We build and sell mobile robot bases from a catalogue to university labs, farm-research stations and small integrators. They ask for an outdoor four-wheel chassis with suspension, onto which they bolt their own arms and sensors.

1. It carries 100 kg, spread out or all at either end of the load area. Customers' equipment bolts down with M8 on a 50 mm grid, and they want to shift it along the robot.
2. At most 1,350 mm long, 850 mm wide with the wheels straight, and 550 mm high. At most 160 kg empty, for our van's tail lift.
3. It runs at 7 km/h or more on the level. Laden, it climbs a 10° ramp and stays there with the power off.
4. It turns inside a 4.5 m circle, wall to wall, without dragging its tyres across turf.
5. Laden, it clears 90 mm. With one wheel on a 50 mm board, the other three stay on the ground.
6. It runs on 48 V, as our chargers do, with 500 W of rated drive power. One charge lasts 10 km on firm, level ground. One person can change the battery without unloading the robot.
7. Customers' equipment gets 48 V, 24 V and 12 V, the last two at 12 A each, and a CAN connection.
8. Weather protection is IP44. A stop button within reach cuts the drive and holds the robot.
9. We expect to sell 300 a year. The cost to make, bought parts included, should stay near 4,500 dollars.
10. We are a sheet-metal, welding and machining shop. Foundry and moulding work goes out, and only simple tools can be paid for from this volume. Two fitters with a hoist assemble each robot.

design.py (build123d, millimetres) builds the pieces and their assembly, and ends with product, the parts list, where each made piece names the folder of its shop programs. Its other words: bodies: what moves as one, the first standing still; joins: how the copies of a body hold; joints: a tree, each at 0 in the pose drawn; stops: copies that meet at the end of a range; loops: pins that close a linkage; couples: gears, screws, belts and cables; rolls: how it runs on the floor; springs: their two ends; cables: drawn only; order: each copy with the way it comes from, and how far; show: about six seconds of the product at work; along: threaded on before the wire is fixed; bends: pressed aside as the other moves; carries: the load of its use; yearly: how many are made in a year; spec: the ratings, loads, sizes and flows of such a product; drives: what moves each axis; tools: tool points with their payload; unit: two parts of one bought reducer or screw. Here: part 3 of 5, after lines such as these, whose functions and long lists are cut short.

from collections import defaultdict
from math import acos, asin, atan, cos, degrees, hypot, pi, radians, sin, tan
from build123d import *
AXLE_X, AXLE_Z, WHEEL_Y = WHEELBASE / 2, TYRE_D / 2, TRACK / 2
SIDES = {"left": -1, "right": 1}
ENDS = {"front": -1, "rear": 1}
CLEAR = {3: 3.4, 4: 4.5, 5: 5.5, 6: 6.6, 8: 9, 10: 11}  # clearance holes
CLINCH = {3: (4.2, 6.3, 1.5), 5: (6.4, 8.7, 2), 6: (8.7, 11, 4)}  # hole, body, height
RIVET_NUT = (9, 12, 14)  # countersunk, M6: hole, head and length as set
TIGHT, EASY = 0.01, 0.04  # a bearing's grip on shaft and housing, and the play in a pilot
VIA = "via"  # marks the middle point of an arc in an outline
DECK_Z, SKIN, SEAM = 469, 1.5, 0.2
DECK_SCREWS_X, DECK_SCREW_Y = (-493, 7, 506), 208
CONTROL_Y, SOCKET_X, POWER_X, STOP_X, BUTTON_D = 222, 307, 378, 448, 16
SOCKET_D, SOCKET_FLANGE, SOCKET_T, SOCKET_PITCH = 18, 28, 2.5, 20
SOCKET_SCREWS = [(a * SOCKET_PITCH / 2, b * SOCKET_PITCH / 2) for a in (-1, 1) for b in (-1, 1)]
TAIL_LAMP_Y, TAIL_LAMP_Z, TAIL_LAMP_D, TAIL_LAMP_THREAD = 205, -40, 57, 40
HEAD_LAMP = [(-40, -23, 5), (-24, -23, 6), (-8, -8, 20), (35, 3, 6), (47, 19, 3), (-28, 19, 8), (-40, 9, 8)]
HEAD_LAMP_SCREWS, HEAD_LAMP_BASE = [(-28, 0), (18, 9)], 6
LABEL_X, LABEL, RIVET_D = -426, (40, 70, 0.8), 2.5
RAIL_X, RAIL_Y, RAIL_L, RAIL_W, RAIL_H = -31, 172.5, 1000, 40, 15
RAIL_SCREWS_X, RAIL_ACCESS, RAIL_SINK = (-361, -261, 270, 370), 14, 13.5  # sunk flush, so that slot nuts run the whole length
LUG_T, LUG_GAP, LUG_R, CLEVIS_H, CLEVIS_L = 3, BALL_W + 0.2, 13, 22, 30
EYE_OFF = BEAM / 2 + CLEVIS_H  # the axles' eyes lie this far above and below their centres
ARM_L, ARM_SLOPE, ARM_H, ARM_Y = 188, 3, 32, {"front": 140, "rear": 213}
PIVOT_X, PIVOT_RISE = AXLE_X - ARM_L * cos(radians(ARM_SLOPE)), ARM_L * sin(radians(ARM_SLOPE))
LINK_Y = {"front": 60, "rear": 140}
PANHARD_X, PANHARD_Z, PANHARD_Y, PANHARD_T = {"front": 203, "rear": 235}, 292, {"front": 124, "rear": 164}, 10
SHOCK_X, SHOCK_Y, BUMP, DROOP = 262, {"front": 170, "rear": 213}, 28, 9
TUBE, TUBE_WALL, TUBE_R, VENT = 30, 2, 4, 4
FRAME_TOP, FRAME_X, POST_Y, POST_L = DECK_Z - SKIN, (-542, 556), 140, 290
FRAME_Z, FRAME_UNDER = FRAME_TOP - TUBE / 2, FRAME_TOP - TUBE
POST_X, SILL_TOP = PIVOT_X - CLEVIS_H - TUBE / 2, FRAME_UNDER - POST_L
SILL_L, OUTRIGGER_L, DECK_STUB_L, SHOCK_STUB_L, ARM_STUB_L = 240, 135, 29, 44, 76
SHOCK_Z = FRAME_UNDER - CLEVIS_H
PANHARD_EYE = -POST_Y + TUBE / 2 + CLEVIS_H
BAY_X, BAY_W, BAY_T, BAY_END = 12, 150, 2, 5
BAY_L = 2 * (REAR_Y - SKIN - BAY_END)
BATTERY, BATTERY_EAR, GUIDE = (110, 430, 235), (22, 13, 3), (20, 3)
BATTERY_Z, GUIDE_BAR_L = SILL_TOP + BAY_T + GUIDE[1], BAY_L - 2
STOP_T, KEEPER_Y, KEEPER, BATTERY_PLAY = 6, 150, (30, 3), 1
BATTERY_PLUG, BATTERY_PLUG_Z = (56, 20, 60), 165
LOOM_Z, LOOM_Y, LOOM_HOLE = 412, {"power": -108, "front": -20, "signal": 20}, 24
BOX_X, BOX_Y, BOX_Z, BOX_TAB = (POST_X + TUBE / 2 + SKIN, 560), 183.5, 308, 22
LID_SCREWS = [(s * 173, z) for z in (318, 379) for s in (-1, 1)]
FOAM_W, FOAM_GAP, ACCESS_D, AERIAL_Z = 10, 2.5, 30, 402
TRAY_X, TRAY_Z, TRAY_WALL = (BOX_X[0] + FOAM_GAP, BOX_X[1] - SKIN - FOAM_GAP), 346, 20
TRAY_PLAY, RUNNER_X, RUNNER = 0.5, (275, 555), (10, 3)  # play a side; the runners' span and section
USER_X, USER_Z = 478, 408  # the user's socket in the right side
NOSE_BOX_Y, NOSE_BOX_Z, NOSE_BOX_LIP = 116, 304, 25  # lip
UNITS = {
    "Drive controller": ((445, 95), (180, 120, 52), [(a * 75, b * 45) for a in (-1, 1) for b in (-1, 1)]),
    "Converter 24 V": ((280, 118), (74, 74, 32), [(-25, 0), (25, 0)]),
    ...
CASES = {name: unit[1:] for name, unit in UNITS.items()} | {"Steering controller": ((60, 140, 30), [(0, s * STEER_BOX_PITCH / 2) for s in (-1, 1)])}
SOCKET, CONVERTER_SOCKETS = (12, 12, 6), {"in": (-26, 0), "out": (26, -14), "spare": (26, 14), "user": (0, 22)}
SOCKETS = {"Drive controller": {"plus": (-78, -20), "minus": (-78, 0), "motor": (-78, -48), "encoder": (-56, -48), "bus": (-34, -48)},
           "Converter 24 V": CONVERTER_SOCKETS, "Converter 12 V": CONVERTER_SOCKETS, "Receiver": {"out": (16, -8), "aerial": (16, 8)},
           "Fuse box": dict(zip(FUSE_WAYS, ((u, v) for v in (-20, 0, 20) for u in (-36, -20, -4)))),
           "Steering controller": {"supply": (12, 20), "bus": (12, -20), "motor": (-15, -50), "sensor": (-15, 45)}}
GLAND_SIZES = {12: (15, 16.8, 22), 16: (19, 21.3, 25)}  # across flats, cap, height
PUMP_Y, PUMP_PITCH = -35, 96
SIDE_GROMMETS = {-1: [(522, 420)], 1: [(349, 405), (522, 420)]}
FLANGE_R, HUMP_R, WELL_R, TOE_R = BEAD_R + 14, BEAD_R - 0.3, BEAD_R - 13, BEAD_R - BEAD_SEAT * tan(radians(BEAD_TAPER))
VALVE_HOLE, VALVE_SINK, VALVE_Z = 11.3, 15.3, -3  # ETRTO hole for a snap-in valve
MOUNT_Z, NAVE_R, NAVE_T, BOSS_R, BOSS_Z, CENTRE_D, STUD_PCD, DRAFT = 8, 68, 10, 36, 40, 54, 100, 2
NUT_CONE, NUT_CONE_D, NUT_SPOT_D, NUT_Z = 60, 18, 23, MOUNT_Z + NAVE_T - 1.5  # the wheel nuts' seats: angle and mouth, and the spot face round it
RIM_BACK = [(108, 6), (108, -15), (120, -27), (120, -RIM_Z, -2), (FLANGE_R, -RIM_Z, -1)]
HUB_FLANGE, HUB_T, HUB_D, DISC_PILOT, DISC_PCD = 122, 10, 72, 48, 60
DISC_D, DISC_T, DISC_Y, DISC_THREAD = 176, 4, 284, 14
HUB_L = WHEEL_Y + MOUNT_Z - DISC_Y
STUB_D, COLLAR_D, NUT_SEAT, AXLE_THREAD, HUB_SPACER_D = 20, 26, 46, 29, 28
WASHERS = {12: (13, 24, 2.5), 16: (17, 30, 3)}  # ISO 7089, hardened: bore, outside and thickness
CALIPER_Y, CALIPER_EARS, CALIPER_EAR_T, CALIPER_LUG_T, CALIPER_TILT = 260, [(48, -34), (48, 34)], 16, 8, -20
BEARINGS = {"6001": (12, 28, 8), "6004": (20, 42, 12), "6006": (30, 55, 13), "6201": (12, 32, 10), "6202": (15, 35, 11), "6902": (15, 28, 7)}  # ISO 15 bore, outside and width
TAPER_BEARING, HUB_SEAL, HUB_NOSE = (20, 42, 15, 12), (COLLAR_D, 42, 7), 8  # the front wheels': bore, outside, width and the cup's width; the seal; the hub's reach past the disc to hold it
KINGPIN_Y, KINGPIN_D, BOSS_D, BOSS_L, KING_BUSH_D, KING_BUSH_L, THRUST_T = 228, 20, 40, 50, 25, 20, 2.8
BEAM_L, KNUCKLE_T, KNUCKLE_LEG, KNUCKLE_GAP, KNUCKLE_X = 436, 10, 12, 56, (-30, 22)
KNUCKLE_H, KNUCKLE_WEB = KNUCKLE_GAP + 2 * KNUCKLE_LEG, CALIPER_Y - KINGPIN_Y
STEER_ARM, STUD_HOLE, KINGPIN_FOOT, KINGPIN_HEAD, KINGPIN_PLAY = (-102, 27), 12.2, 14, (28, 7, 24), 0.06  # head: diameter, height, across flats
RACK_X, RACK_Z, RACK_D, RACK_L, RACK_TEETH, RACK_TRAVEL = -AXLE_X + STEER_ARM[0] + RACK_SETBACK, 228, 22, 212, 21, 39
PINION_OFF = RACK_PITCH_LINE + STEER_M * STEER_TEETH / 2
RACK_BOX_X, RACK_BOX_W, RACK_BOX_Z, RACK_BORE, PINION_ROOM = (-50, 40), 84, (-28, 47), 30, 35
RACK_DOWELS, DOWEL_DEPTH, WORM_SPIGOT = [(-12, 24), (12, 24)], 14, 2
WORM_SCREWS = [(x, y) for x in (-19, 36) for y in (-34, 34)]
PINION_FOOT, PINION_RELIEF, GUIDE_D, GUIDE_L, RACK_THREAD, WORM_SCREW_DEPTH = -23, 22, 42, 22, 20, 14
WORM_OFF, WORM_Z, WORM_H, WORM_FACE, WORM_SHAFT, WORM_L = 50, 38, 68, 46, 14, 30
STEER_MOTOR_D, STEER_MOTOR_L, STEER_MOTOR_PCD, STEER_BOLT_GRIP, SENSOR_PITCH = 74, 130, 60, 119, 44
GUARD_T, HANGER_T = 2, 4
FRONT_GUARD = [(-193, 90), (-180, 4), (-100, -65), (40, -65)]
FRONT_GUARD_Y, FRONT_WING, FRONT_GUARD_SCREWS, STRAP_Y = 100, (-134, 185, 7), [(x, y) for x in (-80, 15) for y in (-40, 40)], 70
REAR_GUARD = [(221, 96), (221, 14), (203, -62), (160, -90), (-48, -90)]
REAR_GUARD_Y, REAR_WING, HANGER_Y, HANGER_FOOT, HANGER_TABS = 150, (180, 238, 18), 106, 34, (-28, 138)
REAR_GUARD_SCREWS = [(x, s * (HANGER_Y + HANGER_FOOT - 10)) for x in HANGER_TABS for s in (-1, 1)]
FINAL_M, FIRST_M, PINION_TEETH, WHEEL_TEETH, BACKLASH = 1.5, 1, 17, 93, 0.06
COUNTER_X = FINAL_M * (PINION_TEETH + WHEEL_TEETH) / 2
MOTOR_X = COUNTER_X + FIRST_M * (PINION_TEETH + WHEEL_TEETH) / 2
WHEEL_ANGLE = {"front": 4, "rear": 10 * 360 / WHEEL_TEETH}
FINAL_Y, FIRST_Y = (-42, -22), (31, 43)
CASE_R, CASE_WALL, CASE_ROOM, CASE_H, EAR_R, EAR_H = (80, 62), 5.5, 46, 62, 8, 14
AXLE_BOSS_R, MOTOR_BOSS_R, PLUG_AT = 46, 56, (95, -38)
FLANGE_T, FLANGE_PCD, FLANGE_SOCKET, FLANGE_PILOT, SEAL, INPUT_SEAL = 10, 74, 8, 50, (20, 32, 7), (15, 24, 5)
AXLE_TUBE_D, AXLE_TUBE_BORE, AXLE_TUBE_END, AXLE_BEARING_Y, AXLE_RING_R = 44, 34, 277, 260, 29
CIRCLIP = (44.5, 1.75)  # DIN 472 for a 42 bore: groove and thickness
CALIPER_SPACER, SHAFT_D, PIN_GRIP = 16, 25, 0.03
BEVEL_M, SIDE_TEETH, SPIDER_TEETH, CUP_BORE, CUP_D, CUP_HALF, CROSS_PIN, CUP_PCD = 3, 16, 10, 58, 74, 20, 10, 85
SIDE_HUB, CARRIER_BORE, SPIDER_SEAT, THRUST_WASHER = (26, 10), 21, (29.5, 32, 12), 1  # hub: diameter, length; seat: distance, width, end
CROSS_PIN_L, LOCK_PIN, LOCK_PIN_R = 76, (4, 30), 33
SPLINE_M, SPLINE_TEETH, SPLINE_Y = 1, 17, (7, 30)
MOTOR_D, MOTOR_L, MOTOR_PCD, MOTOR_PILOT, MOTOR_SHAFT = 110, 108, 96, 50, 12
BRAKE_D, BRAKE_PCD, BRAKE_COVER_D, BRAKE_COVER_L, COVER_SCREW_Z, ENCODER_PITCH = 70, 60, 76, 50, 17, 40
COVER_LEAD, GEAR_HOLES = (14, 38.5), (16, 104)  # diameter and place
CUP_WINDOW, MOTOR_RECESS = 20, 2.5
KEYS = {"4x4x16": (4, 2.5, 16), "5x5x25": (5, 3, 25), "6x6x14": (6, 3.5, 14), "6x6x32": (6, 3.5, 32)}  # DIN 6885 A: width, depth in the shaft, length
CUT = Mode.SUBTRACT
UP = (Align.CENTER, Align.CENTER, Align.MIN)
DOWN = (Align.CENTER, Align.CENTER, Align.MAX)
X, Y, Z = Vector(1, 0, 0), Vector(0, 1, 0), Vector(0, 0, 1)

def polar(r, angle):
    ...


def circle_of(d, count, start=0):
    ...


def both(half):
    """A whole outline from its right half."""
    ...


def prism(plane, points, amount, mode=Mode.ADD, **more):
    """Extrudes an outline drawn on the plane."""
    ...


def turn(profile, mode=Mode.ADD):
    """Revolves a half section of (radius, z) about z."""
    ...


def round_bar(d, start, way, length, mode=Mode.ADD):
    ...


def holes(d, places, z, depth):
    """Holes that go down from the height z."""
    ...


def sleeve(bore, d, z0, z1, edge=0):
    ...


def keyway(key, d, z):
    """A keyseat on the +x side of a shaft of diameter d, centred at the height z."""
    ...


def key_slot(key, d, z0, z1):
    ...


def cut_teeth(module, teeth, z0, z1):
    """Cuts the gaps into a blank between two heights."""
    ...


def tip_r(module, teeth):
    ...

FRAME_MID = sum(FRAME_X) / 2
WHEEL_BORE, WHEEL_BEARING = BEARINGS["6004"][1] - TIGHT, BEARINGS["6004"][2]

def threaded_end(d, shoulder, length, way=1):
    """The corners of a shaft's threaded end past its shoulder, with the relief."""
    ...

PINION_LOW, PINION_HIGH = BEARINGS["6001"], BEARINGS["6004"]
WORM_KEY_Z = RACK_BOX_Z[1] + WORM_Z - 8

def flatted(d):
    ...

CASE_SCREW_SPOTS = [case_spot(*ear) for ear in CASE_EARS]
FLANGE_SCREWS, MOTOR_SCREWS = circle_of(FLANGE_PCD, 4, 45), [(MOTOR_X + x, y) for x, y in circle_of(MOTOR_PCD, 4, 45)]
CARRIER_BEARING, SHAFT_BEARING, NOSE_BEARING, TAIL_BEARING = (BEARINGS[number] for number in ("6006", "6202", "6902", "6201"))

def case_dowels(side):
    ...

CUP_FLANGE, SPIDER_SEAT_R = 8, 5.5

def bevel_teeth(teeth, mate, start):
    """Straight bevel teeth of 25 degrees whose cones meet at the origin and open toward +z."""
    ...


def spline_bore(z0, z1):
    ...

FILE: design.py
def make_side_gear():
    """Its hub runs in the carrier, which centres it for the half shaft."""
    back, end = CUP_HALF - THRUST_WASHER - 0.1, CUP_HALF + SIDE_HUB[1] - 0.5
    with BuildPart() as gear:
        add(bevel_teeth(SIDE_TEETH, SPIDER_TEETH, 0))
        turn([(0, 11.5), (15, 11.5), (17.5, 7.5), (27, 10.5), (22, back - 1), (0, back - 1)], Mode.INTERSECT)
        turn(sleeve(0, 36, back - 4, back))
        turn([(0, back), ((SIDE_HUB[0] - 0.06) / 2, back), ((SIDE_HUB[0] - 0.06) / 2, end, -0.8), (0, end)])
        spline_bore(0, end)
        turn([(0, end - 2.7), (7.5, end - 2.7), (10.2, end), (0, end)], CUT)
    return gear.part


def make_spider_gear():
    back = SPIDER_SEAT[0] - THRUST_WASHER - 0.1
    with BuildPart() as gear:
        add(bevel_teeth(SPIDER_TEETH, SIDE_TEETH, 180 / SPIDER_TEETH))
        turn([(0, 17.5), (8, 17.5), (13, 14.5), (18.5, 21.5), (12, 26), (0, 26)], Mode.INTERSECT)
        turn(sleeve(0, 20, 25, back))
        holes(CROSS_PIN + 0.04, [(0, 0)], CUP_BORE, CUP_BORE)
    return gear.part


COUNTER_SEAT, COUNTER_KEY_Y = 18, (FIRST_Y[0] - 4 + CASE_ROOM) / 2


def make_countershaft():
    (y0, y1), tip, r, end = FINAL_Y, tip_r(FINAL_M, PINION_TEETH), (SHAFT_BEARING[0] + TIGHT) / 2, CASE_ROOM + SHAFT_BEARING[2] - 0.5
    seat = COUNTER_SEAT / 2 - TIGHT
    with BuildPart() as shaft:
        turn([(0, -end), (r, -end, -0.5), (r, -CASE_ROOM), (10, -CASE_ROOM), (10, y0 - 1), (tip, y0 - 1), (tip, y1 + 1), (10.7, y1 + 1), (10.7, FIRST_Y[0] - 4), (seat, FIRST_Y[0] - 4),
              (seat, CASE_ROOM - 0.3, -0.5), (r, CASE_ROOM - 0.3), (r, end, -0.5), (0, end)])
        cut_teeth(FINAL_M, PINION_TEETH, y0 - 1, y1 + 1)
        keyway("6x6x14", COUNTER_SEAT, COUNTER_KEY_Y)
    return shaft.part

def make_first_gear():
    (y0, y1), tip = FIRST_Y, tip_r(FIRST_M, WHEEL_TEETH)
    with BuildPart() as gear:
        turn([(COUNTER_SEAT / 2, y0 - 4, -0.5), (18, y0 - 4), (18, y0, 1.5), (tip, y0), (tip, y1), (14, y1, 2), (14, CASE_ROOM - 1), (10.5, CASE_ROOM), (COUNTER_SEAT / 2, CASE_ROOM)])
        cut_teeth(FIRST_M, WHEEL_TEETH, y0, y1)
        key_slot("6x6x14", COUNTER_SEAT, y0 - 4, CASE_ROOM)
    return gear.part


INPUT_KEY_Y = -CASE_H - 12


def make_input_shaft():
    (y0, y1), tip = FIRST_Y, tip_r(FIRST_M, PINION_TEETH)
    big, small, stub = (NOSE_BEARING[0] + TIGHT) / 2, (TAIL_BEARING[0] + TIGHT) / 2, MOTOR_SHAFT / 2 - TIGHT
    left, right = MOTOR_RECESS - CASE_H - 0.5, CASE_ROOM + TAIL_BEARING[2] - 0.5
    with BuildPart() as shaft:
        turn([(0, INPUT_KEY_Y - 11), (stub, INPUT_KEY_Y - 11, -0.8), (stub, left), (big, left, -0.8), (big, -CASE_ROOM), (tip, -CASE_ROOM), (tip, 10), (7, 10), (7, y0 - 1), (tip, y0 - 1), (tip, y1 + 1),
              (7.2, y1 + 1), (7.2, CASE_ROOM), (small, CASE_ROOM), (small, right, -0.5), (0, right)])
        cut_teeth(FIRST_M, PINION_TEETH, y0 - 1, y1 + 1)
        keyway("4x4x16", MOTOR_SHAFT, INPUT_KEY_Y)
    return shaft.part


FLANGE_SPIGOT, AXLE_TUBE_Y = -2, CASE_H + FLANGE_T + 2


def make_axle_flange():
    """Origin: the case's face. Its spigot centres it in the case, and its bore holds the lip seal."""
    pilot, floor, seal = (FLANGE_PILOT - EASY) / 2, AXLE_TUBE_Y - CASE_H, FLANGE_SPIGOT + SEAL[2]
    with BuildPart() as flange:
        turn([(pilot, FLANGE_SPIGOT, -0.5), (pilot, 0), (AXLE_BOSS_R - 1, 0, -0.5), (AXLE_BOSS_R - 1, FLANGE_T, -1), (26, FLANGE_T), (26, floor + FLANGE_SOCKET),
              (AXLE_TUBE_D / 2 + 0.1, floor + FLANGE_SOCKET, -0.5), (AXLE_TUBE_D / 2 + 0.1, floor), (13.5, floor), (13.5, seal), (SEAL[1] / 2, seal), (SEAL[1] / 2, FLANGE_SPIGOT, -0.5)])
        holes(CLEAR[8], FLANGE_SCREWS, FLANGE_T, FLANGE_T)
    return flange.part


def make_axle_tube():
    """Origin: the robot's middle plane."""
    seat, clip, r = WHEEL_BORE / 2, AXLE_BEARING_Y + WHEEL_BEARING, AXLE_TUBE_D / 2
    with BuildPart() as tube:
        turn([(AXLE_TUBE_BORE / 2, AXLE_TUBE_Y), (r, AXLE_TUBE_Y, -0.5), (r, AXLE_BEARING_Y - 12), (25, AXLE_BEARING_Y - 9), (25, AXLE_TUBE_END, -0.5), (seat, AXLE_TUBE_END, -0.5), (seat, clip + 2),
              (CIRCLIP[0] / 2, clip + 2), (CIRCLIP[0] / 2, clip), (seat, clip), (seat, AXLE_BEARING_Y), (AXLE_TUBE_BORE / 2, AXLE_BEARING_Y)])
    return tube.part


HUB_KEY_Y = DISC_Y + 20


def make_half_shaft():
    """Origin: the robot's middle plane. Its inner end hangs in the side gear's spline alone, which it finds before the wheel bearing enters its seat."""
    (y0, y1), tip, run = SPLINE_Y, tip_r(SPLINE_M, SPLINE_TEETH), (STUB_D - EASY) / 2
    seat, end = (STUB_D + TIGHT) / 2, DISC_Y + NUT_SEAT - 4
    with BuildPart() as shaft:
        turn([(0, y0), (tip, y0, -2), (tip, y1), (7.2, y1), (7.2, y1 + 12), (run, y1 + 12, -1), (run, AXLE_TUBE_Y + 2), (SHAFT_D / 2, AXLE_TUBE_Y + 5), (SHAFT_D / 2, AXLE_BEARING_Y), (seat, AXLE_BEARING_Y),
              (seat, end, -0.5), *threaded_end(16, end, AXLE_THREAD)])
        cut_teeth(SPLINE_M, SPLINE_TEETH, y0, y1)
        keyway("6x6x32", STUB_D, HUB_KEY_Y)
    return shaft.part


def make_drive_stator():
    """Origin: its flange; four tie bolts pass through it."""
    r, back = MOTOR_D / 2, MOTOR_L
    with BuildPart() as stator:
        turn([(10.05, -2), (MOTOR_PILOT / 2 - 0.02, -2), (MOTOR_PILOT / 2 - 0.02, 0), (r, 0), (r, 14), (r - 1.5, 14), (r - 1.5, back - 16), (r, back - 16), (r, back, -1), (6.05, back), (6.05, back - 14),
              (31, back - 14), (31, 26), (10.05, 26)])
        holes(CLEAR[6], circle_of(MOTOR_PCD, 4, 45), back, back)
        holes(4, circle_of(BRAKE_PCD, 3), back, 9)
    return stator.part


def make_drive_rotor():
    back = MOTOR_L
    with BuildPart() as rotor:
        turn([(0, 25), (MOTOR_SHAFT / 2, 25), (MOTOR_SHAFT / 2, -1), (10, -1), (10, 26.1), (30.5, 26.1), (30.5, back - 14.1), (6, back - 14.1), (6, back), (0, back)])
        key_slot("4x4x16", MOTOR_SHAFT, -1, 25)
        with BuildSketch(Plane.XY.offset(back)):
            flatted(11)
        extrude(amount=42)
    return rotor.part


BRAKE_STACK = (5.2, 9, 30)  # where the armature begins and ends, and the back of the magnet


def make_brake_disc_hub():
    """The friction disc on its toothed hub."""
    with BuildPart() as disc:
        turn([(0, 0.1), (25, 0.1), (25, BRAKE_STACK[0] - 0.1), (10, BRAKE_STACK[0] - 0.1), (10, 14), (0, 14)])
        with BuildSketch():
            flatted(11)
        extrude(amount=14, mode=CUT)
    return disc.part


def make_brake_magnet():
    """The coil's body with its sprung armature, on three sleeves."""
    plate, gap, back = BRAKE_STACK
    with BuildPart() as magnet:
        turn([(12, plate), (BRAKE_D / 2, plate), (BRAKE_D / 2, gap), (BRAKE_D / 2 - 1.5, gap), (BRAKE_D / 2 - 1.5, gap + 0.5), (BRAKE_D / 2, gap + 0.5), (BRAKE_D / 2, back, -1), (12, back)])
        with Locations(*circle_of(BRAKE_PCD, 3)):
            Cylinder(4, plate, align=UP)
        holes(CLEAR[4], circle_of(BRAKE_PCD, 3), back, back)
        holes(3, circle_of(ENCODER_PITCH, 2, 90), back, 8)
        for e in (-1, 1):
            round_bar(4, (0, e * BRAKE_D / 2, COVER_SCREW_Z), Y * -e, 7, CUT)
    return magnet.part


def make_encoder():
    with BuildPart() as encoder:
        with BuildSketch():
            SlotOverall(48, 10, rotation=90)
        extrude(amount=2)
        Cylinder(16, 14, align=UP)
        holes(11.4, [(0, 0)], 13, 13)
        holes(CLEAR[3], circle_of(ENCODER_PITCH, 2, 90), 2, 2)
    return encoder.part


def make_brake_cover():
    r, bore = BRAKE_COVER_D / 2, BRAKE_D / 2 + 0.2
    with BuildPart() as cover:
        turn([(bore, 0, -0.5), (r, 0), (r, BRAKE_COVER_L, 4), (0, BRAKE_COVER_L), (0, BRAKE_COVER_L - 3), (bore, BRAKE_COVER_L - 3)])
        round_bar(COVER_LEAD[0], (0, 0, COVER_LEAD[1]), -X, r, CUT)
        round_bar(CLEAR[4], (0, -r, COVER_SCREW_Z), Y, 2 * r, CUT)
    return cover.part


# ---------------------------------------------------------------- bought units
def make_battery():
    """Origin: the middle of its underside; the handle, the locking ear and the sealed socket are all at -y, behind the left door."""
    wide, long, high = BATTERY
    with BuildPart() as pack:
        Box(wide, long, high, align=UP)
        chamfer(pack.edges(), 2)
        prism(Plane.XZ.offset(long / 2), both([(wide / 2 - 6, high - 30), (wide / 2 - 6, high + BATTERY_EAR[0], 4)]), BATTERY_EAR[2])
        for s in (-1, 1):
            round_bar(CLEAR[6], (s * wide / 4, -long / 2, high + BATTERY_EAR[1]), -Y, BATTERY_EAR[2], CUT)
        grip = [(0, 10), (28, 16, 8), (28, 119, 8), (0, 125), (0, 115), (20, 111, 3), (20, 24, 3), (0, 20)]
        prism(Plane.YZ, [(-long / 2 - out, *rest) for out, *rest in grip], 10, both=True)
        with Locations((0, -long / 2, BATTERY_PLUG_Z)):
            Box(*BATTERY_PLUG, align=(Align.CENTER, Align.MAX, Align.CENTER))
    return pack.part


def cased_unit(name, fins=0):
    """A cased unit, tapped M5 from below, with its keyed sockets on top."""
    (long, wide, high), screws = CASES[name]
    with BuildPart() as unit:
        with BuildSketch():
            RectangleRounded(long, wide, 4)
        extrude(amount=high)
        if fins:
            with Locations((0, 0, high)), GridLocations(1, (wide - 12) / fins, 1, fins):
                Box(long, (wide - 12) / fins - 3, high / 4, align=DOWN, mode=CUT)
        with Locations(*((u, v, high + SOCKET[2]) for u, v in SOCKETS[name].values())):
            Box(*SOCKET[:2], high / 2, align=DOWN)
        holes(5, screws, 9, 9)
    return unit.part


def make_drive_controller():
    return cased_unit("Drive controller", 10)


def make_converter():
    return cased_unit("Converter 12 V", 7)


def make_contactor():
    _, (long, wide, high), screws = UNITS["Contactor"]
    with BuildPart() as contactor:
        Box(long, wide, 12, align=UP)
        Cylinder(long / 2 - 2, high - 10, align=UP)
        with GridLocations(26, 1, 2, 1):
            Cylinder(6, high, align=UP)
        holes(5, screws, 9, 9)
    return contactor.part


def make_fuse_box():
    return cased_unit("Fuse box")


def make_receiver():
    return cased_unit("Receiver")


def make_steering_controller():
    return cased_unit("Steering controller", 11)


def make_brake_pump():
    """An electric master cylinder with its reservoir, and the front discs' spring in its body; it stands on the front tie tube."""
    with BuildPart() as pump:
        Box(24, PUMP_PITCH + 18, 6, align=UP)
        with Locations((-16, 0, 0)):
            Box(56, 78, 46, align=UP)
            round_bar(46, (0, -14, 46), Z, 86)
            round_bar(26, (0, 25, 46), Z, 44)
        holes(CLEAR[6], [(0, s * PUMP_PITCH / 2) for s in (-1, 1)], 6, 6)
    return pump.part


def make_tail_lamp():
    r, barrel = TAIL_LAMP_D / 2, TAIL_LAMP_THREAD / 2
    with BuildPart() as lamp:
        turn([(0, -20), (barrel, -20, -1), (barrel, 0), (r, 0), (r, 3.5, 1.5), (r - 4, 3.5), (r - 5, 2), (r - 8, 3.5), (r - 9, 1.5), (10, 4, VIA), (0, 5)])
        with Locations((0, 0, 3.5)), PolarLocations(r - 4.5, 24):  # the reflector's prisms
            Box(9.5, 1.5, 1.5, rotation=(45, 0, 0), mode=CUT)
    return lamp.part


def make_lamp_nut():
    with BuildPart() as nut:
        with BuildSketch():
            RegularPolygon(25, 8, major_radius=False, rotation=22.5)
            Circle(TAIL_LAMP_THREAD / 2, mode=CUT)
        extrude(amount=6)
    return nut.part


def head_lamp(side, lens):
    """Origin: on the nose; x points outboard for side 1."""
    with BuildPart() as lamp:
        if lens:
            prism(Plane.XY.offset(HEAD_LAMP_BASE), [(0.84 * x - 2, 0.8 * y + 1, r) for x, y, r in HEAD_LAMP], 4, taper=20)
        else:
            prism(Plane.XY, HEAD_LAMP, HEAD_LAMP_BASE, taper=10)
            holes(4, HEAD_LAMP_SCREWS, 5, 5)
        if side < 0:
            mirror(about=Plane.YZ, mode=Mode.REPLACE)
    return lamp.part


def make_stop_button():
    with BuildPart() as button:
        turn([(0, -34), (BUTTON_D / 2, -34, -1), (BUTTON_D / 2, 0), (10, 0), (10, 4), (7, 4), (7, 8), (12, 11), (12, 17, 2), (0, 18)])
    return button.part


def make_power_button():
    with BuildPart() as button:
        turn([(0, -30), (BUTTON_D / 2, -30, -1), (BUTTON_D / 2, 0), (11, 0), (11, 3, -1.5), (7.5, 3), (7.5, 2), (7, 2), (7, 3.5), (0, 3.5)])
    return button.part


def make_flanged_socket():
    with BuildPart() as socket:
        with BuildSketch():
            RectangleRounded(SOCKET_FLANGE, SOCKET_FLANGE, 2.5)
        extrude(amount=SOCKET_T)
        turn([(0, -18), (SOCKET_D / 2, -18), (SOCKET_D / 2, 1), (10, 1), (10, 8), (11, 8), (11, 16, -1), (2.5, 16), (2.5, 21, -1), (0, 21)])
        with Locations(*SOCKET_SCREWS):
            Cylinder(CLEAR[3] / 2, SOCKET_T, align=UP, mode=CUT)
    return socket.part


def make_grommet(sheet, hole=LOOM_HOLE, shut=False):
    # The skin that each lead pierces, and that grips it, is left out
    r = hole / 2
    with BuildPart() as grommet:
        turn([(r - 2, -sheet - 2), (r + 1.2, -sheet - 2), (r + 1.2, -sheet), (r, -sheet), (r, 0), (r + 1.2, 0), (r + 1.2, 2), (r - 2, 2)])
        if shut:
            turn(sleeve(0, hole - 4, 0.5, 2))
    return grommet.part


def make_aerial():
    """Origin: the lid's outside; the plastic grille lets its signal through."""
    with BuildPart() as aerial:
        turn([(0, -9), (3, -9, -0.5), (3, 0), (5.5, 0), (5.5, 8), (4, 10), (4, 28, 2), (0, 28)])
    return aerial.part


def make_valve():
    """Origin: the rim's well; its stem points to the hub."""
    r, sink, wall = VALVE_HOLE / 2 + 0.25, VALVE_SINK / 2 + 0.25, WELL_R - RIM_BACK[0][0] + 0.3
    with BuildPart() as valve:
        turn([(0, 2), (sink, 2, 1), (sink, 0), (r, r - sink), (r, -wall), (r + 0.6, -wall), (3.85, -wall - 7), (4.8, -wall - 7), (4.8, -wall - 19, 1), (0, -wall - 19)])
    return valve.part


def make_foam_strip():
    # Sold 4 thick, and drawn as squeezed to the gap
    with BuildPart() as strip:
        Box(2 * (BOX_Y - SKIN), FOAM_W, FOAM_GAP, align=UP)
    return strip.part


# ---------------------------------------------------------------- standard parts
def hexagon(across, z, height, mode=Mode.ADD):
    prism(Plane.XY.offset(z), circle_of(across / cos(radians(30)), 6), height, mode)


HEADS = {"ISO4762": {4: (7, 4, 3), 5: (8.5, 5, 4), 6: (10, 6, 5), 8: (13, 8, 6), 10: (16, 10, 8)}, "ISO7380": {4: (7.6, 2.2, 2.5), 5: (9.5, 2.75, 3), 6: (10.5, 3.3, 4)},
         "ISO7045": {3: (5.6, 2.4, 2)}, "TAPPING": {3.5: (6.6, 2.9, 2.5)}, "ISO10642": {6: (13.44, 3.72, 4), 8: (17.9, 4.96, 5)}, "ISO4017": {10: (16, 6.4, 0)}}
NUTS = {"ISO7040 M10": (10, 16, 8.4, 3), "ISO7040 M12": (12, 18, 10.8, 3.6), "ISO7040 M16": (16, 24, 14.8, 4.8), "ISO4035 M6": (6, 10, 3, 0), "ISO4035 M12": (12, 18, 6, 0),
        "ISO4035 M12x1.5": (12, 18, 6, 0), "ISO4035 M16x1": (16, 24, 8, 0), "ISO4035 M16x1.5": (16, 24, 8, 0)}


def make_screw(name):
    kind, size = name.split()
    d, length = (float(n) for n in size.lstrip("M").split("x"))
    across, high, key = HEADS[kind][d]
    tip = [(0, -length), (d / 2, -length, -0.1 * d)]
    with BuildPart() as screw:
        if kind == "ISO4017":
            turn([*tip, (d / 2, 0), (0, 0)])
            hexagon(across, 0, high)
        elif kind == "ISO10642":
            turn([*tip, (d / 2, -high), (across / 2, 0), (0, 0)])
            hexagon(key, 0, -0.7 * high, CUT)
        else:
            crown = [(across / 2, high, -0.08 * d)] if kind == "ISO4762" else [(across / 2, 0.15 * high), (0.37 * across, 0.7 * high, VIA), (0.24 * across, high)]
            turn([*tip, (d / 2, 0), (across / 2, 0), *crown, (0, high)])
            hexagon(key, high, -0.55 * high, CUT)
    return screw.part


def make_nut(name):
    d, across, high, crown = NUTS[name]
    with BuildPart() as nut:
        hexagon(across, 0, high)
        if crown:
            turn(sleeve(0, 0.92 * across, high, high + crown))
        holes(d, [(0, 0)], high + crown, high + crown)
    return nut.part


def make_clinch_nut(d):
    hole, body, high = CLINCH[d]
    with BuildPart() as nut:
        turn([(d / 2, -0.9), (hole / 2, -0.9), (hole / 2, 0), (body / 2, 0), (body / 2, high), (d / 2, high)])
    return nut.part


def make_rivet_nut():
    r, head, length = RIVET_NUT[0] / 2 + 0.045, RIVET_NUT[1] / 2, RIVET_NUT[2]
    with BuildPart() as nut:
        turn([(3.5, 0), (head, 0), (r, r - head), (r, -length, -0.5), (3, -length), (3, -5), (3.5, -5)])
    return nut.part


def make_rivet():
    r, grip = RIVET_D / 2, SKIN + LABEL[2]
    with BuildPart() as rivet:
        turn([(0, 1.5), (1.3, 1.1, VIA), (2.2, 0), (r, 0), (r, -grip), (2.2, -grip), (1.3, -grip - 1.1, VIA), (0, -grip - 1.5)])
    return rivet.part


def make_gland(d):
    flats, cap, high = GLAND_SIZES[d]
    with BuildPart() as gland:
        turn([(d / 2 - 2.5, -8), (d / 2, -8), (d / 2, 5.5), (cap / 2, 5.5), (cap / 2, high - 6), (0.36 * cap, high), (d / 2 - 2.5, high)])
        hexagon(flats, 0, 3.5)
        holes(d - 5, [(0, 0)], high, high + 8)
    return gland.part


def make_breather():
    """Screws into the filling hole; its membrane lets air pass and keeps water out."""
    with BuildPart() as breather:
        turn([(0, -10), (5, -10, -1), (5, 0), (4, 0), (4, 7), (7, 7), (7, 12, 2), (0, 12)])
        hexagon(14, 0, 5)
        holes(4, [(0, 0)], 9, 19)
        round_bar(2, (-7, 0, 6), X, 14, CUT)
    return breather.part


def make_wheel_nut():
    """Origin: the mouth of its conical seat."""
    r, rise = NUT_CONE_D / 2, 1 / tan(radians(NUT_CONE / 2))
    with BuildPart() as nut:
        turn([(0, -3 * rise), (r - 3, -3 * rise), (r + 0.8, 0.8 * rise), (r + 0.8, 2.5), (8, 2.5), (8, 20, 7.5), (0, 20)])
        hexagon(17, 2.5, 9)
        holes(10, [(0, 0)], 14, 20)
    return nut.part


def make_grease_nipple():
    with BuildPart() as nipple:
        turn([(0, -5.5), (3, -5.5, -0.5), (3, 0), (3, 3), (2.2, 5), (2.2, 6.5), (3.25, 8, VIA), (1.5, 10), (0, 10)])
        hexagon(7, 0, 3)
    return nipple.part


def make_tube_plug():
    skirt = TUBE - 2 * TUBE_WALL + 0.08
    with BuildPart() as plug:
        with BuildSketch():
            RectangleRounded(TUBE, TUBE, TUBE_R)
        extrude(amount=3)
        with BuildSketch():
            RectangleRounded(skirt, skirt, TUBE_R - TUBE_WALL + 0.04)
            RectangleRounded(skirt - 4, skirt - 4, 1, mode=CUT)
        extrude(amount=-12)
    return plug.part


def make_ring(bore, d, high):
    with BuildPart() as ring:
        turn(sleeve(bore, d, 0, high))
    return ring.part


def make_bearing_ring(number, outer):
    bore, d, wide = BEARINGS[number]
    race, rim = (bore + 0.32 * (d - bore)) / 2, (d - 0.25 * (d - bore)) / 2
    track = lambda r: [(r, 0.35 * wide), (r - 0.08 * wide, wide / 2, VIA), (r, 0.65 * wide)]
    with BuildPart() as ring:
        if outer:  # with the balls and the seals, which lie a little behind its faces
            turn([(d / 2, wide), (d / 2, 0), (rim, 0), (rim, 0.3), (race + 0.05, 0.3), *track(race + 0.05), (race + 0.05, wide - 0.3), (rim, wide - 0.3), (rim, wide)])
        else:
            turn([(bore / 2, wide), (bore / 2, 0), (race, 0), *track(race), (race, wide)])
    return ring.part


def make_taper_ring(outer):
    """Origin: the cone's back face; the cup's back face is at the other end."""
    bore, d, wide, cup = TAPER_BEARING
    track = lambda z: (bore + d) / 4 + 2.75 - (z - wide + cup / 2) * tan(radians(14))
    with BuildPart() as ring:
        if outer:
            turn([(d / 2, wide), (d / 2, wide - cup), (track(wide - cup), wide - cup), (track(wide), wide)])
        else:  # with the rollers and their cage
            turn([(bore / 2, 0), (16, 0), (16, 2.5), (track(2.5) - 0.05, 2.5), (track(13.5) - 0.05, 13.5), (12.5, 13.5), (12.5, wide), (bore / 2, wide)])
    return ring.part


def make_lip_seal(size):
    """Drawn as moulded: its lip under the shaft's size, its skin over the bore's."""
    bore, d, wide = size[0] - 0.6, size[1] + 0.2, size[2]
    with BuildPart() as seal:
        turn([(bore / 2, 1), (bore / 2 + 2, 1), (bore / 2 + 2, wide - 1.5), (d / 2 - 1.5, wide - 1.5), (d / 2 - 1.5, 0), (d / 2, 0), (d / 2, wide), (bore / 2 + 0.6, wide), (bore / 2, 3)])
    return seal.part


def make_circlip():
    with BuildPart() as clip:
        turn(sleeve(37, CIRCLIP[0], 0, CIRCLIP[1]))
        with Locations((WHEEL_BORE / 2, 0, 0)):
            Box(14, 10, CIRCLIP[1], align=UP, mode=CUT)
    return clip.part


def make_key(name):
    """Stands on the floor of its seat, at x = 0, and runs along z."""
    wide, _, length = KEYS[name]
    with BuildPart() as key:
        with BuildSketch(Plane.YZ):
            SlotOverall(length, wide, rotation=90)
        extrude(amount=wide)
    return key.part


def make_dowel(d, length):
    with BuildPart() as dowel:
        turn([(0, 0), (d / 2, 0, -0.1 * d), (d / 2, length, -0.1 * d), (0, length)])
    return dowel.part


def make_slot_nut():
    with BuildPart() as nut:
        prism(Plane.YZ, both([(7.5, -6, -1), (7.5, 0), (3.9, 0), (3.9, 1.5)]), 10, both=True)
        holes(8, [(0, 0)], 1.5, 7.5)
    return nut.part


# ---------------------------------------------------------------- where each copy stands, and in which order it goes in
PLACES, BODIES, JOINS, ORDER, JOINTS, LOOPS, SPRINGS, STOPS = defaultdict(list), {"frame": []}, [], [], [], [], [], []


def at(origin, z=Z, x=None):
    return Plane(tuple(origin), x_dir=x, z_dir=z).location


def listed(vector):
    return [round(v, 4) for v in vector]


class Steps:
    """The steps that build one group, or the whole robot."""

    def __init__(self, name=None, body="frame"):
        self.name, self.body, self.steps = name, body, []

    def copy(self, piece, place, body=None):
        PLACES[piece].append(place)
        name = f"{piece}-{len(PLACES[piece])}"
        BODIES.setdefault(body or self.body, []).append(name)
        return name

    def step(self, names, way=None, travel=60, then=None):
        """way and travel: how it leaves its place; then: a second move, where the first ends among other pieces."""
        moves = {} if way is None else {"from": listed(way), "travel": travel} if then is None else {"path": [listed(way * travel), listed(then)]}
        self.steps.append({"put": list(names), **moves})

    def put(self, piece, place, way=None, travel=60, body=None, **joins):
        name = self.copy(piece, place, body)
        self.step([name], way, travel)
        for how, others in joins.items():
            JOINS.extend([name, other, how] for other in ([others] if isinstance(others, str) else others))
        return name

    def fasten(self, piece, places, travel=None, body=None, press=None, then=None):
        """Screws or nuts that all come down their own z."""
        names = [self.copy(piece, place, body) for place in places]
        self.step(names, Plane(places[0]).z_dir, travel or (float(piece.rpartition("x")[2]) + 2 if "x" in piece.split()[-1] else 20), then)
        JOINS.extend([name, press, "press"] for name in names if press)
        return names

    def bearing(self, number, place, way, shaft_body, housing_body=None, travel=20):
        rings = self.copy(f"Bearing {number} inner", place, shaft_body), self.copy(f"Bearing {number} outer", place, housing_body)
        self.step(rings, way, travel)
        return rings

    def take(self, group, way=None, travel=60, then=None):
        ORDER.append({"group": group.name, "steps": group.steps})
        self.step(["@" + group.name], way, travel, then)


def joint(name, kind, on, moves, point, axis, **more):
    JOINTS.append({"name": name, "type": kind, "on": on, "moves": moves, "at": listed(point), "axis": listed(axis), **more})


def seat(rings, shaft, housing):
    JOINS.extend([[rings[0], shaft, "press"], [rings[1], housing, "press"]])


def clevis_at(eye, out, bolt):
    return at(eye, out, bolt.cross(out))


def bolt_up(steps, eye, head, body, then=None, nut_way=15.2):
    reach = head * (LUG_GAP / 2 + LUG_T)
    steps.fasten("Bolt M10x45", [at(eye + reach, head)], 45.5, body, then=then)
    steps.fasten("Lock nut M10", [at(eye - reach, -head)], nut_way, body, then=None if then is None else X * 40)


def eyes(end):
    """The two eyes, on the frame and on the axle, of each member that holds this axle."""
    e, found = ENDS[end], {}
    for name, y, z in (*((f"{side} arm", s * ARM_Y[end], AXLE_Z - EYE_OFF) for side, s in SIDES.items()), ("torque link", LINK_Y[end], AXLE_Z + EYE_OFF)):
        found[name] = Vector(e * PIVOT_X, y, z + PIVOT_RISE), Vector(e * AXLE_X, y, z)
    found["lateral link"] = Vector(e * PANHARD_X[end], PANHARD_EYE, PANHARD_Z), Vector(e * PANHARD_X[end], PANHARD_Y[end] - CLEVIS_H, PANHARD_Z)
    for side, s in SIDES.items():
        found[f"{side} damper"] = Vector(e * SHOCK_X, s * SHOCK_Y[end], SHOCK_Z), Vector(e * AXLE_X, s * SHOCK_Y[end], AXLE_Z + EYE_OFF)
    return found


EYES = {end: eyes(end) for end in ENDS}
robot, OPEN_ENDS, RIVET_NUTS = Steps(), [], []

# the frame, MIG welded in a jig
frame = Steps("frame")
rails = {-1: frame.put("Side tube", Pos(FRAME_MID, -RAIL_Y, FRAME_Z))}
crosses = [frame.put("Cross tube", at((x, 0, FRAME_Z), Z, Y), Z, weld=rails[-1]) for x in (FRAME_X[0] + TUBE / 2, -POST_X, POST_X, FRAME_X[1] - TUBE / 2)]
rails[1] = frame.put("Side tube", Pos(FRAME_MID, RAIL_Y, FRAME_Z), Y, weld=crosses)
posts = {(e, s): frame.put("Post", at((e * POST_X, s * POST_Y, SILL_TOP + POST_L / 2), Y * s, Z), -Z, weld=crosses[1 + (e > 0)]) for e in (-1, 1) for s in (-1, 1)}
sills = [frame.put("Sill", Pos(0, s * POST_Y, SILL_TOP - TUBE / 2), -Z, weld=[posts[-1, s], posts[1, s]]) for s in (-1, 1)]
# the front tie tube carries the brake pump; the rear one lies with its holes down, so that it drains
ties = {e: frame.put("Tie tube", at((e * POST_X, 0, z), Z * -e, Y), X * e, weld=[posts[e, -1], posts[e, 1]]) for e, z in ((-1, EYES["front"]["torque link"][0].Z), (1, EYES["rear"]["left arm"][0].Z))}
for end, e in ENDS.items():
    outrigger = frame.put("Outrigger", Pos(e * (POST_X + (TUBE + OUTRIGGER_L) / 2), -POST_Y, PANHARD_Z), X * e, weld=posts[e, -1])
    OPEN_ENDS += [(outrigger, X * e, OUTRIGGER_L), *((sill, X * e, SILL_L) for sill in sills)]
    frame.put("Clevis", clevis_at(EYES[end]["lateral link"][0], Y, X), Y, weld=outrigger)
    frame.put("Clevis", clevis_at(EYES[end]["torque link"][0], X * e, Y), X * e, weld=ties[e] if e < 0 else posts[e, 1])
    for side, s in SIDES.items():
        low, high = EYES[end][f"{side} arm"][0], EYES[end][f"{side} damper"][0]
        foot, head = posts[e, s], rails[s]
        if e > 0:
            foot = frame.put("Arm stub", at((POST_X, s * (POST_Y + (TUBE + ARM_STUB_L) / 2), low.Z), Z, Y), Y * s, weld=foot)
            head = frame.put("Shock stub", at((SHOCK_X, s * (RAIL_Y + (TUBE + SHOCK_STUB_L) / 2), FRAME_Z), Z, Y), Y * s, weld=head)
            OPEN_ENDS += [(foot, Y * s, ARM_STUB_L), (head, Y * s, SHOCK_STUB_L), (rails[s], -X, FRAME_X[1] - FRAME_X[0])]
        frame.put("Clevis", clevis_at(low, X * e, Y), X * e, weld=foot)
        frame.put("Clevis", clevis_at(high, -Z, Y), -Z, weld=head)
for s in (-1, 1):
    for x in DECK_SCREWS_X:
        stub = frame.put("Deck stub", at((x, s * (RAIL_Y + (TUBE + DECK_STUB_L) / 2), FRAME_Z), Z, Y * s), Y * s, weld=rails[s])
        RIVET_NUTS.append((stub, [(x, s * DECK_SCREW_Y, FRAME_TOP)]))
    RIVET_NUTS.append((rails[s], [(x, s * RAIL_Y, FRAME_TOP) for x in RAIL_SCREWS_X]))
bay = Steps("bay")
trough = bay.put("Bay", Pos(BAY_X, 0, SILL_TOP))
for e in (-1, 1):
    bay.put("Battery guide", at((BAY_X + e * (BATTERY[0] / 2 + 0.5 + GUIDE[1]), 0, SILL_TOP + BAY_T), Z, Y * e), Z, 300, weld=trough)
battery_lock = Vector(BAY_X, -BATTERY[1] / 2, BATTERY_Z + BATTERY[2] + BATTERY_EAR[1])
bars = [bay.put("Battery keeper", Pos(BAY_X, KEEPER_Y, BATTERY_Z + BATTERY[2] + BATTERY_PLAY), Z, weld=trough), bay.put("Battery stop", at(battery_lock, -Y, X), Z, weld=trough)]
bay_front = bay.put("Bay front", Pos(BAY_X, 0, SILL_TOP), -X, 160, weld=[trough, *bars])
for s in (-1, 1):
    bay.put("Bay end", at((BAY_X, s * BAY_L / 2, SILL_TOP), Y * s, X * -s), Y * s, weld=[trough, bay_front])
frame.take(bay, -Y, 520)
JOINS += [[trough, tube, "weld"] for tube in (*sills, *rails.values())]
box_front = frame.put("Box front", at((BOX_X[0], 0, 0), X, Y), X, 170, weld=[crosses[2], posts[1, -1], posts[1, 1]])
box_sides = {s: frame.put(f"{side.title()} box side", Pos(BOX_X[1] - SKIN, s * BOX_Y, BOX_Z), X, 450, weld=[rails[s], box_front]) for side, s in SIDES.items()}
for s in (-1, 1):
    frame.put("Tray runner", Pos(sum(RUNNER_X) / 2, s * (BOX_Y - SKIN - RUNNER[0] / 2), TRAY_Z), Y * -s, 20, weld=box_sides[s])
frame.put("Nose box", Pos(FRAME_X[0] - SKIN, 0, NOSE_BOX_Z), -X, weld=crosses[0])
robot.take(frame)
pump_foot = Vector(-POST_X, PUMP_Y, EYES["front"]["torque link"][0].Z + TUBE / 2)
for tube, places in (*RIVET_NUTS, (ties[-1], [pump_foot + Y * s * PUMP_PITCH / 2 for s in (-1, 1)])):
    robot.fasten("Rivet nut M6", [Pos(place) for place in places], 16, press=tube)
for s in (-1, 1):
    robot.fasten("Clinch nut M5", [at((BOX_X[1] - 2 * SKIN, y, z), -X) for y, z in LID_SCREWS if y * s > 0], 8, press=box_sides[s])
    for x, z in SIDE_GROMMETS[s]:
        robot.put("Grommet", at((x, s * BOX_Y, z), Y * s), Y * s, 10)


def put_socket(steps, piece, place, sheet):
    """A flanged socket on a sheet's outside, screwed to four clinch nuts."""
    steps.fasten("Clinch nut M3", [place * Pos(x, y, -SKIN) * Rot(180, 0, 0) for x, y in SOCKET_SCREWS], 8, press=sheet)
    steps.put(piece, place, Plane(place).z_dir, 25)
    steps.fasten("Pan screw M3x8", [place * Pos(x, y, SOCKET_T) for x, y in SOCKET_SCREWS])


put_socket(robot, "User socket", at((USER_X, BOX_Y, USER_Z), Y, X), box_sides[1])
for name, y in LOOM_Y.items():
    for e in (1,) if name == "power" else (-1, 1):
        robot.put("Bay grommet", at((BAY_X + e * BAY_W / 2, y, LOOM_Z), X * e), X * -e, 10)
    robot.put("Grommet", at((BOX_X[0], y, LOOM_Z), X), X, 10)
robot.put("Brake pump", Pos(pump_foot), -X, 200)
for s in (-1, 1):
    robot.fasten("Cap screw M6x20", [Pos(pump_foot + Vector(0, s * PUMP_PITCH / 2, 6))], then=X * -80)


def wheel_at(end, s, y):
    """A place on a wheel's axis."""
    x, z = polar(1, WHEEL_ANGLE[end])
    return at((ENDS[end] * AXLE_X, s * y, AXLE_Z), Y * s, (x, 0, z))

def hub_group(end, side):
    s, group = SIDES[side], Steps(f"{end} {side} hub", f"{end} {side} wheel")
    place = wheel_at(end, s, DISC_Y)
    name = group.put(f"{end.title()} hub", place)
    group.fasten("Wheel stud M10x30", [place * Pos(x, y, HUB_L - HUB_T) * Rot(180, 0, 0) for x, y in circle_of(STUD_PCD, 4, 45)])
    group.put("Brake disc", place, Y * -s, 30)
    group.fasten("Button screw M6x16", [place * Pos(x, y) * Rot(180, 0, 0) for x, y in circle_of(DISC_PCD, 4, 45)])
    return group, name


def axle_nut(steps, end, s, body):
    """A lock nut on a hardened washer, tightened to 100 N m."""
    steps.put("Washer M16", wheel_at(end, s, DISC_Y + NUT_SEAT), Y * s, 30, body)
    steps.fasten("Lock nut M16", [wheel_at(end, s, DISC_Y + NUT_SEAT + WASHERS[16][2])], 25, body)


def caliper_at(end, s, y):
    x, z = polar(1, CALIPER_TILT if end == "rear" else 0)
    return at((ENDS[end] * AXLE_X, s * y, AXLE_Z), Y * s, (x, 0, z))


# the transaxle; it is filled with semi-fluid grease, and its joint faces, flanges and through-going threads are laid in liquid gasket
rear, rear_centre = Steps("rear axle", "rear axle"), Vector(AXLE_X, 0, AXLE_Z)
on_shaft = lambda x, y=0, s=1: at(rear_centre + Vector(x, s * y, 0), Y * s, X)
carrier = wheel_at("rear", 1, 0)
pin_way = Plane(carrier).x_dir
differential = Steps("differential", "carrier")
cup = differential.put("Differential cup", carrier)
differential.put("Side gear washer", wheel_at("rear", 1, CUP_HALF - THRUST_WASHER), -Y, 50)
side_gears, spiders = {1: differential.put("Side gear", carrier, -Y, 55, "rear right wheel")}, []
for k, e in ((1, 1), (2, -1)):
    differential.put("Spider washer", at(rear_centre + pin_way * e * (SPIDER_SEAT[0] - THRUST_WASHER), pin_way * e), -Y, 35)
    spiders.append(differential.put("Spider gear", at(rear_centre, pin_way * e, Y), -Y, 45, f"spider {k}"))
differential.put("Cross pin", at(rear_centre, pin_way, Y), pin_way, 80)
differential.put("Spring pin", carrier * Pos(LOCK_PIN_R, 0, FINAL_Y[1] + 0.5), -Y, 32, press=cup)
side_gears[-1] = differential.put("Side gear", wheel_at("rear", -1, 0), -Y, 25, "rear left wheel")
differential.put("Side gear washer", wheel_at("rear", -1, CUP_HALF - THRUST_WASHER), -Y, 15)
final_gear = differential.put("Final gear", carrier, -Y, 15)
differential.fasten("Cap screw M6x20", [carrier * Pos(x, y, FINAL_Y[1] + CUP_FLANGE) for x, y in circle_of(CUP_PCD, 6, 30)])
counter = Steps("countershaft", "countershaft")
countershaft = counter.put("Countershaft", on_shaft(COUNTER_X))


def put_key(steps, key, shaft_place, d, z, body=None):
    steps.put(f"Key {key}", shaft_place * Pos(d / 2 - KEYS[key][1], 0, z), Plane(shaft_place).x_dir, 8, body)


put_key(counter, "6x6x14", on_shaft(COUNTER_X), COUNTER_SEAT, COUNTER_KEY_Y)
first_gear = counter.put("First gear", on_shaft(COUNTER_X), Y, 35)
drive_shaft = Steps("input shaft", "drive rotor")
input_shaft = drive_shaft.put("Input shaft", on_shaft(MOTOR_X))
# the bearings are pressed on by their inner rings; the three shafts are then meshed on a fixture, and slide into the left case together
train = Steps("gear train")
for steps, x, shafts, numbers in ((differential, 0, (final_gear, cup), ("6006", "6006")), (counter, COUNTER_X, (countershaft, countershaft), ("6202", "6202")),
                                  (drive_shaft, MOTOR_X, (input_shaft, input_shaft), ("6902", "6201"))):
    for s, shaft, number in zip((-1, 1), shafts, numbers):
        JOINS.append([steps.bearing(number, on_shaft(x, CASE_ROOM, s), Y * s, steps.body, "rear axle", 45)[0], shaft, "press"])
    train.take(steps, X if x else None, 30)
left_case = rear.put("Left case", on_shaft(0, 0, -1))
rear.fasten("Dowel 6x20", [on_shaft(0) * Pos(x, y, -10) for x, y in case_dowels(1)], 12, press=left_case)
rear.take(train, Y, 100)
rear.put("Right case", on_shaft(0), Y, 65)
rear.put("Input seal", on_shaft(MOTOR_X, CASE_H - MOTOR_RECESS - INPUT_SEAL[2], -1), -Y, 35, press=left_case)
rear.fasten("Cap screw M6x25", [on_shaft(0) * Pos(x, y, EAR_H) for x, y in CASE_SCREW_SPOTS])
rear.fasten("Breather", [on_shaft(0) * Pos(*PLUG_AT, CASE_H)], 12)
put_key(rear, "4x4x16", on_shaft(MOTOR_X), MOTOR_SHAFT, INPUT_KEY_Y, "drive rotor")
motor = on_shaft(MOTOR_X, CASE_H, -1)
drive_motor = [rear.copy("Drive stator", motor), rear.copy("Drive rotor", motor, "drive rotor")]
rear.step(drive_motor, -Y, 30)
rear.fasten("Cap screw M6x120", [motor * Pos(x, y, MOTOR_L) for x, y in circle_of(MOTOR_PCD, 4, 45)])
brake = motor * Pos(0, 0, MOTOR_L)
rear.step([rear.copy("Brake magnet", brake), rear.copy("Brake friction disc", brake, "drive rotor")], -Y, 45)
rear.fasten("Cap screw M4x35", [brake * Pos(x, y, BRAKE_STACK[2]) for x, y in circle_of(BRAKE_PCD, 3)])
rear.put("Encoder", brake * Pos(0, 0, BRAKE_STACK[2]), -Y, 16)
rear.fasten("Pan screw M3x8", [brake * Pos(x, y, BRAKE_STACK[2] + 2) for x, y in circle_of(ENCODER_PITCH, 2, 90)])
rear.put("Brake cover", brake, -Y, 52)
rear.put("Cover grommet", at((brake * Pos(-BRAKE_COVER_D / 2, 0, COVER_LEAD[1])).position, -X), -X, 10)
for e in (-1, 1):
    rear.fasten("Button screw M4x8", [at((brake * Pos(0, e * BRAKE_COVER_D / 2, COVER_SCREW_Z)).position, Z * e)])
lug_y = CALIPER_Y - CALIPER_SPACER - CALIPER_LUG_T
for side, s in SIDES.items():
    wheel, leg = f"rear {side} wheel", Steps(f"{side} axle tube", "rear axle")
    tube = leg.put("Axle tube", on_shaft(0, 0, s))
    plates = [("Caliper lug", caliper_at("rear", s, lug_y)), *(("Spring lug", on_shaft(0, ARM_Y["rear"] + y, s)) for y in (LUG_GAP / 2, -LUG_GAP / 2 - LUG_T))]
    if s > 0:
        plates += [("Rear lateral arm", at(rear_centre + Y * PANHARD_Y["rear"], Y, -X)), *(("Link lug", on_shaft(0, -LINK_Y["rear"] - y, -1)) for y in (LUG_GAP / 2 + LUG_T, -LUG_GAP / 2))]
    hanger = f"{side.title()} guard hanger"
    plates += [(hanger, at(rear_centre + Y * s * HANGER_Y, Y * s, X * -s)), ("Axle flange", on_shaft(0, CASE_H, s))]
    welded = {piece: leg.put(piece, place, Y * -s, 180, weld=tube) for piece, place in plates}
    if s > 0:
        leg.put("Clevis", clevis_at(EYES["rear"]["lateral link"][1], -Y, X), -Y, weld=welded["Rear lateral arm"])
    leg.fasten("Clinch nut M6", [Pos(rear_centre + Vector(x, y, REAR_GUARD[-1][1] + GUARD_T + HANGER_T)) for x, y in REAR_GUARD_SCREWS if y * s > 0], 8, press=welded[hanger])
    leg.put("Lip seal", on_shaft(0, CASE_H + FLANGE_SPIGOT, s), Y * -s, 12, press=welded["Axle flange"])
    rear.take(leg, Y * s, 10)
    for x, y in FLANGE_SCREWS:
        place = on_shaft(0, CASE_H + FLANGE_T, s) * Pos(x, y)
        rear.fasten("Cap screw M8x25", [place], 25.5, then=Z * 4 * (place.position.Z - AXLE_Z))
    shaft = Steps(f"{side} half shaft", wheel)
    half_shaft = shaft.put("Half shaft", wheel_at("rear", s, 0))
    seat(shaft.bearing("6004", wheel_at("rear", s, AXLE_BEARING_Y), Y * s, wheel, "rear axle", 95), half_shaft, tube)
    rear.take(shaft, Y * s, 275)
    rear.put("Circlip", on_shaft(0, AXLE_BEARING_Y + WHEEL_BEARING, s), Y * s, 85)
    rear.put("Hub spacer", wheel_at("rear", s, AXLE_BEARING_Y + WHEEL_BEARING), Y * s, 90, wheel)
    put_key(rear, "6x6x32", wheel_at("rear", s, 0), STUB_D, HUB_KEY_Y, wheel)
    rear.take(hub_group("rear", side)[0], Y * s, 85)
    axle_nut(rear, "rear", s, wheel)
    place = caliper_at("rear", s, CALIPER_Y)
    for x, y in CALIPER_EARS:
        rear.put("Caliper spacer", place * Pos(x, y, -CALIPER_SPACER), Plane(place).x_dir, 30)
    rear.put("Caliper", place, Plane(place).x_dir, 70)
    rear.fasten("Cap screw M8x40", [caliper_at("rear", s, lug_y) * Pos(x, y) * Rot(180, 0, 0) for x, y in CALIPER_EARS])

# the front axle and the steering
front, front_centre, rack_centre = Steps("front axle", "front axle"), Vector(-AXLE_X, 0, AXLE_Z), Vector(RACK_X, 0, RACK_Z)
beam = front.put("Beam", at(front_centre, -Z, Y))  # vent down, so that it drains
bosses = {s: front.put("Kingpin boss", Pos(front_centre + Y * s * KINGPIN_Y), Y * s, weld=beam) for s in (-1, 1)}
front.put("Gear bracket", Pos(rack_centre + X * RACK_BOX_X[1]), -X, weld=beam)
strap = front.put("Guard strap", Pos(front_centre), -Z, weld=beam)
lateral_arm = front.put("Front lateral arm", at(front_centre + Y * (PANHARD_Y["front"] + PANHARD_T), -Y, X), X, weld=beam)
for name, (_, eye) in EYES["front"].items():
    out = -Y if name == "lateral link" else -Z if name.endswith("arm") else Z
    front.put("Clevis", clevis_at(eye, out, X if name == "lateral link" else Y), out, weld=lateral_arm if name == "lateral link" else beam)
front.fasten("Clinch nut M6", [Pos(front_centre + Vector(x, y, FRONT_GUARD[-1][1] + GUARD_T + HANGER_T)) for x, y in FRONT_GUARD_SCREWS], 8, press=strap)
for side, s in SIDES.items():
    body, wheel, centre = f"{side} knuckle", f"front {side} wheel", front_centre + Y * s * KINGPIN_Y
    for e in (-1, 1):
        front.put("Kingpin bush", at(centre + Z * e * BOSS_L / 2, Z * e), Z * e, 25, press=bosses[s])
    front.fasten("Grease nipple", [at(centre - X * BOSS_D / 2, -X)], 8)
    upright = Steps(body, body)
    yoke = upright.put("Knuckle web", caliper_at("front", s, CALIPER_Y))
    for piece, e in (("Steering arm", -1), ("Knuckle top", 1)):
        upright.put(piece, at(centre + Z * e * (KNUCKLE_GAP + KNUCKLE_LEG) / 2, Z * s, X), Z * e, weld=yoke)
    spindle = upright.put("Spindle", wheel_at("front", s, DISC_Y), Y * s, 15, weld=yoke)
    front.take(upright, Y * s)
    front.put("Kingpin", Pos(centre), Z, 102, body)
    front.put("Washer M12", at(centre - Z * KNUCKLE_H / 2, -Z), -Z, 25, body)
    front.fasten("Lock nut M12", [at(centre - Z * (KNUCKLE_H / 2 + WASHERS[12][2]), -Z)], body=body)
    group, hub_name = hub_group("front", side)
    seat(group.bearing("32004", wheel_at("front", s, DISC_Y), Y * -s, body, travel=30), spindle, hub_name)
    group.put("Hub seal", wheel_at("front", s, DISC_Y - HUB_NOSE + HUB_SEAL[2]) * Rot(180, 0, 0), Y * -s, 12, press=hub_name)
    group.put("Bearing spacer", wheel_at("front", s, DISC_Y + TAPER_BEARING[2]), Y * s, 45, body)
    seat(group.bearing("32004", wheel_at("front", s, DISC_Y + NUT_SEAT) * Rot(180, 0, 0), Y * s, body, travel=25), spindle, hub_name)
    front.take(group, Y * s, 85)
    axle_nut(front, "front", s, body)
    front.put("Grease cap", wheel_at("front", s, DISC_Y + HUB_L + 8), Y * s, 30, wheel, press=hub_name)
    front.put("Caliper", caliper_at("front", s, CALIPER_Y), X, 70, body)
    front.fasten("Cap screw M8x25", [caliper_at("front", s, CALIPER_Y - KNUCKLE_T) * Pos(x, y) * Rot(180, 0, 0) for x, y in CALIPER_EARS], body=body)
    joint(f"{side} kingpin", "hinge", "front axle", body, centre, Z)
    joint(wheel, "hinge", body, wheel, front_centre + Y * s * WHEEL_Y, Y)
gear, pinion_foot = Steps("steering gear", "front axle"), rack_centre - X * PINION_OFF
housing = gear.put("Rack housing", Pos(rack_centre))
gear.fasten("Dowel 6x20", [at(rack_centre + Vector(RACK_BOX_X[1] - DOWEL_DEPTH, y, z), X) for y, z in RACK_DOWELS], 16, press=housing)
guides = {s: gear.put("Rack guide", at(rack_centre + Y * s * RACK_BOX_W / 2, Y * s), Y * s, 30, press=housing) for s in (-1, 1)}
low_rings = gear.bearing("6001", Pos(pinion_foot + Z * PINION_FOOT), Z, "pinion", travel=75)
JOINS.append([low_rings[1], housing, "press"])
rack = gear.put("Rack", at(rack_centre, Y, -X), Y, 180, "rack")
shaft = Steps("pinion", "pinion")  # its upper bearing is pressed on first, and then into the housing by the outer ring
pinion = shaft.put("Steering pinion", Pos(pinion_foot))
seat(shaft.bearing("6004", Pos(pinion_foot + Z * (RACK_BOX_Z[1] - WORM_SPIGOT - PINION_HIGH[2])), Z, "pinion", "front axle", 65), pinion, housing)
gear.take(shaft, Z, 75)
put_key(gear, "5x5x25", Pos(pinion_foot), WORM_SHAFT, WORM_KEY_Z, "pinion")
worm_box = Pos(pinion_foot + Z * RACK_BOX_Z[1])
worm_face = at(worm_box.position + Vector(WORM_FACE, -WORM_OFF, WORM_Z), X, Y)
reducer = [gear.copy("Worm housing", worm_box), gear.copy("Worm wheel", worm_box, "pinion"), gear.copy("Worm", worm_face, "steering rotor")]
gear.step(reducer, Z, 55)
gear.fasten("Cap screw M6x80", [worm_box * Pos(x, y, WORM_H) for x, y in WORM_SCREWS])
steering_motor = [gear.copy("Steering stator", worm_face), gear.copy("Steering rotor", worm_face, "steering rotor")]
gear.step(steering_motor, X, 30)
gear.fasten("Cap screw M6x130", [worm_face * Pos(x, y, STEER_BOLT_GRIP) for x, y in circle_of(STEER_MOTOR_PCD, 2, 90)])
gear.put("Angle sensor", worm_box * Pos(0, 0, WORM_H), Z, 15)
gear.fasten("Pan screw M3x8", [worm_box * Pos(e * SENSOR_PITCH / 2, 0, WORM_H + 3) for e in (-1, 1)])
BOOTS, OUTER_BALLS = [], {s: front_centre + Vector(STEER_ARM[0], s * (KINGPIN_Y + STEER_ARM[1]), RACK_Z - AXLE_Z) for s in (-1, 1)}
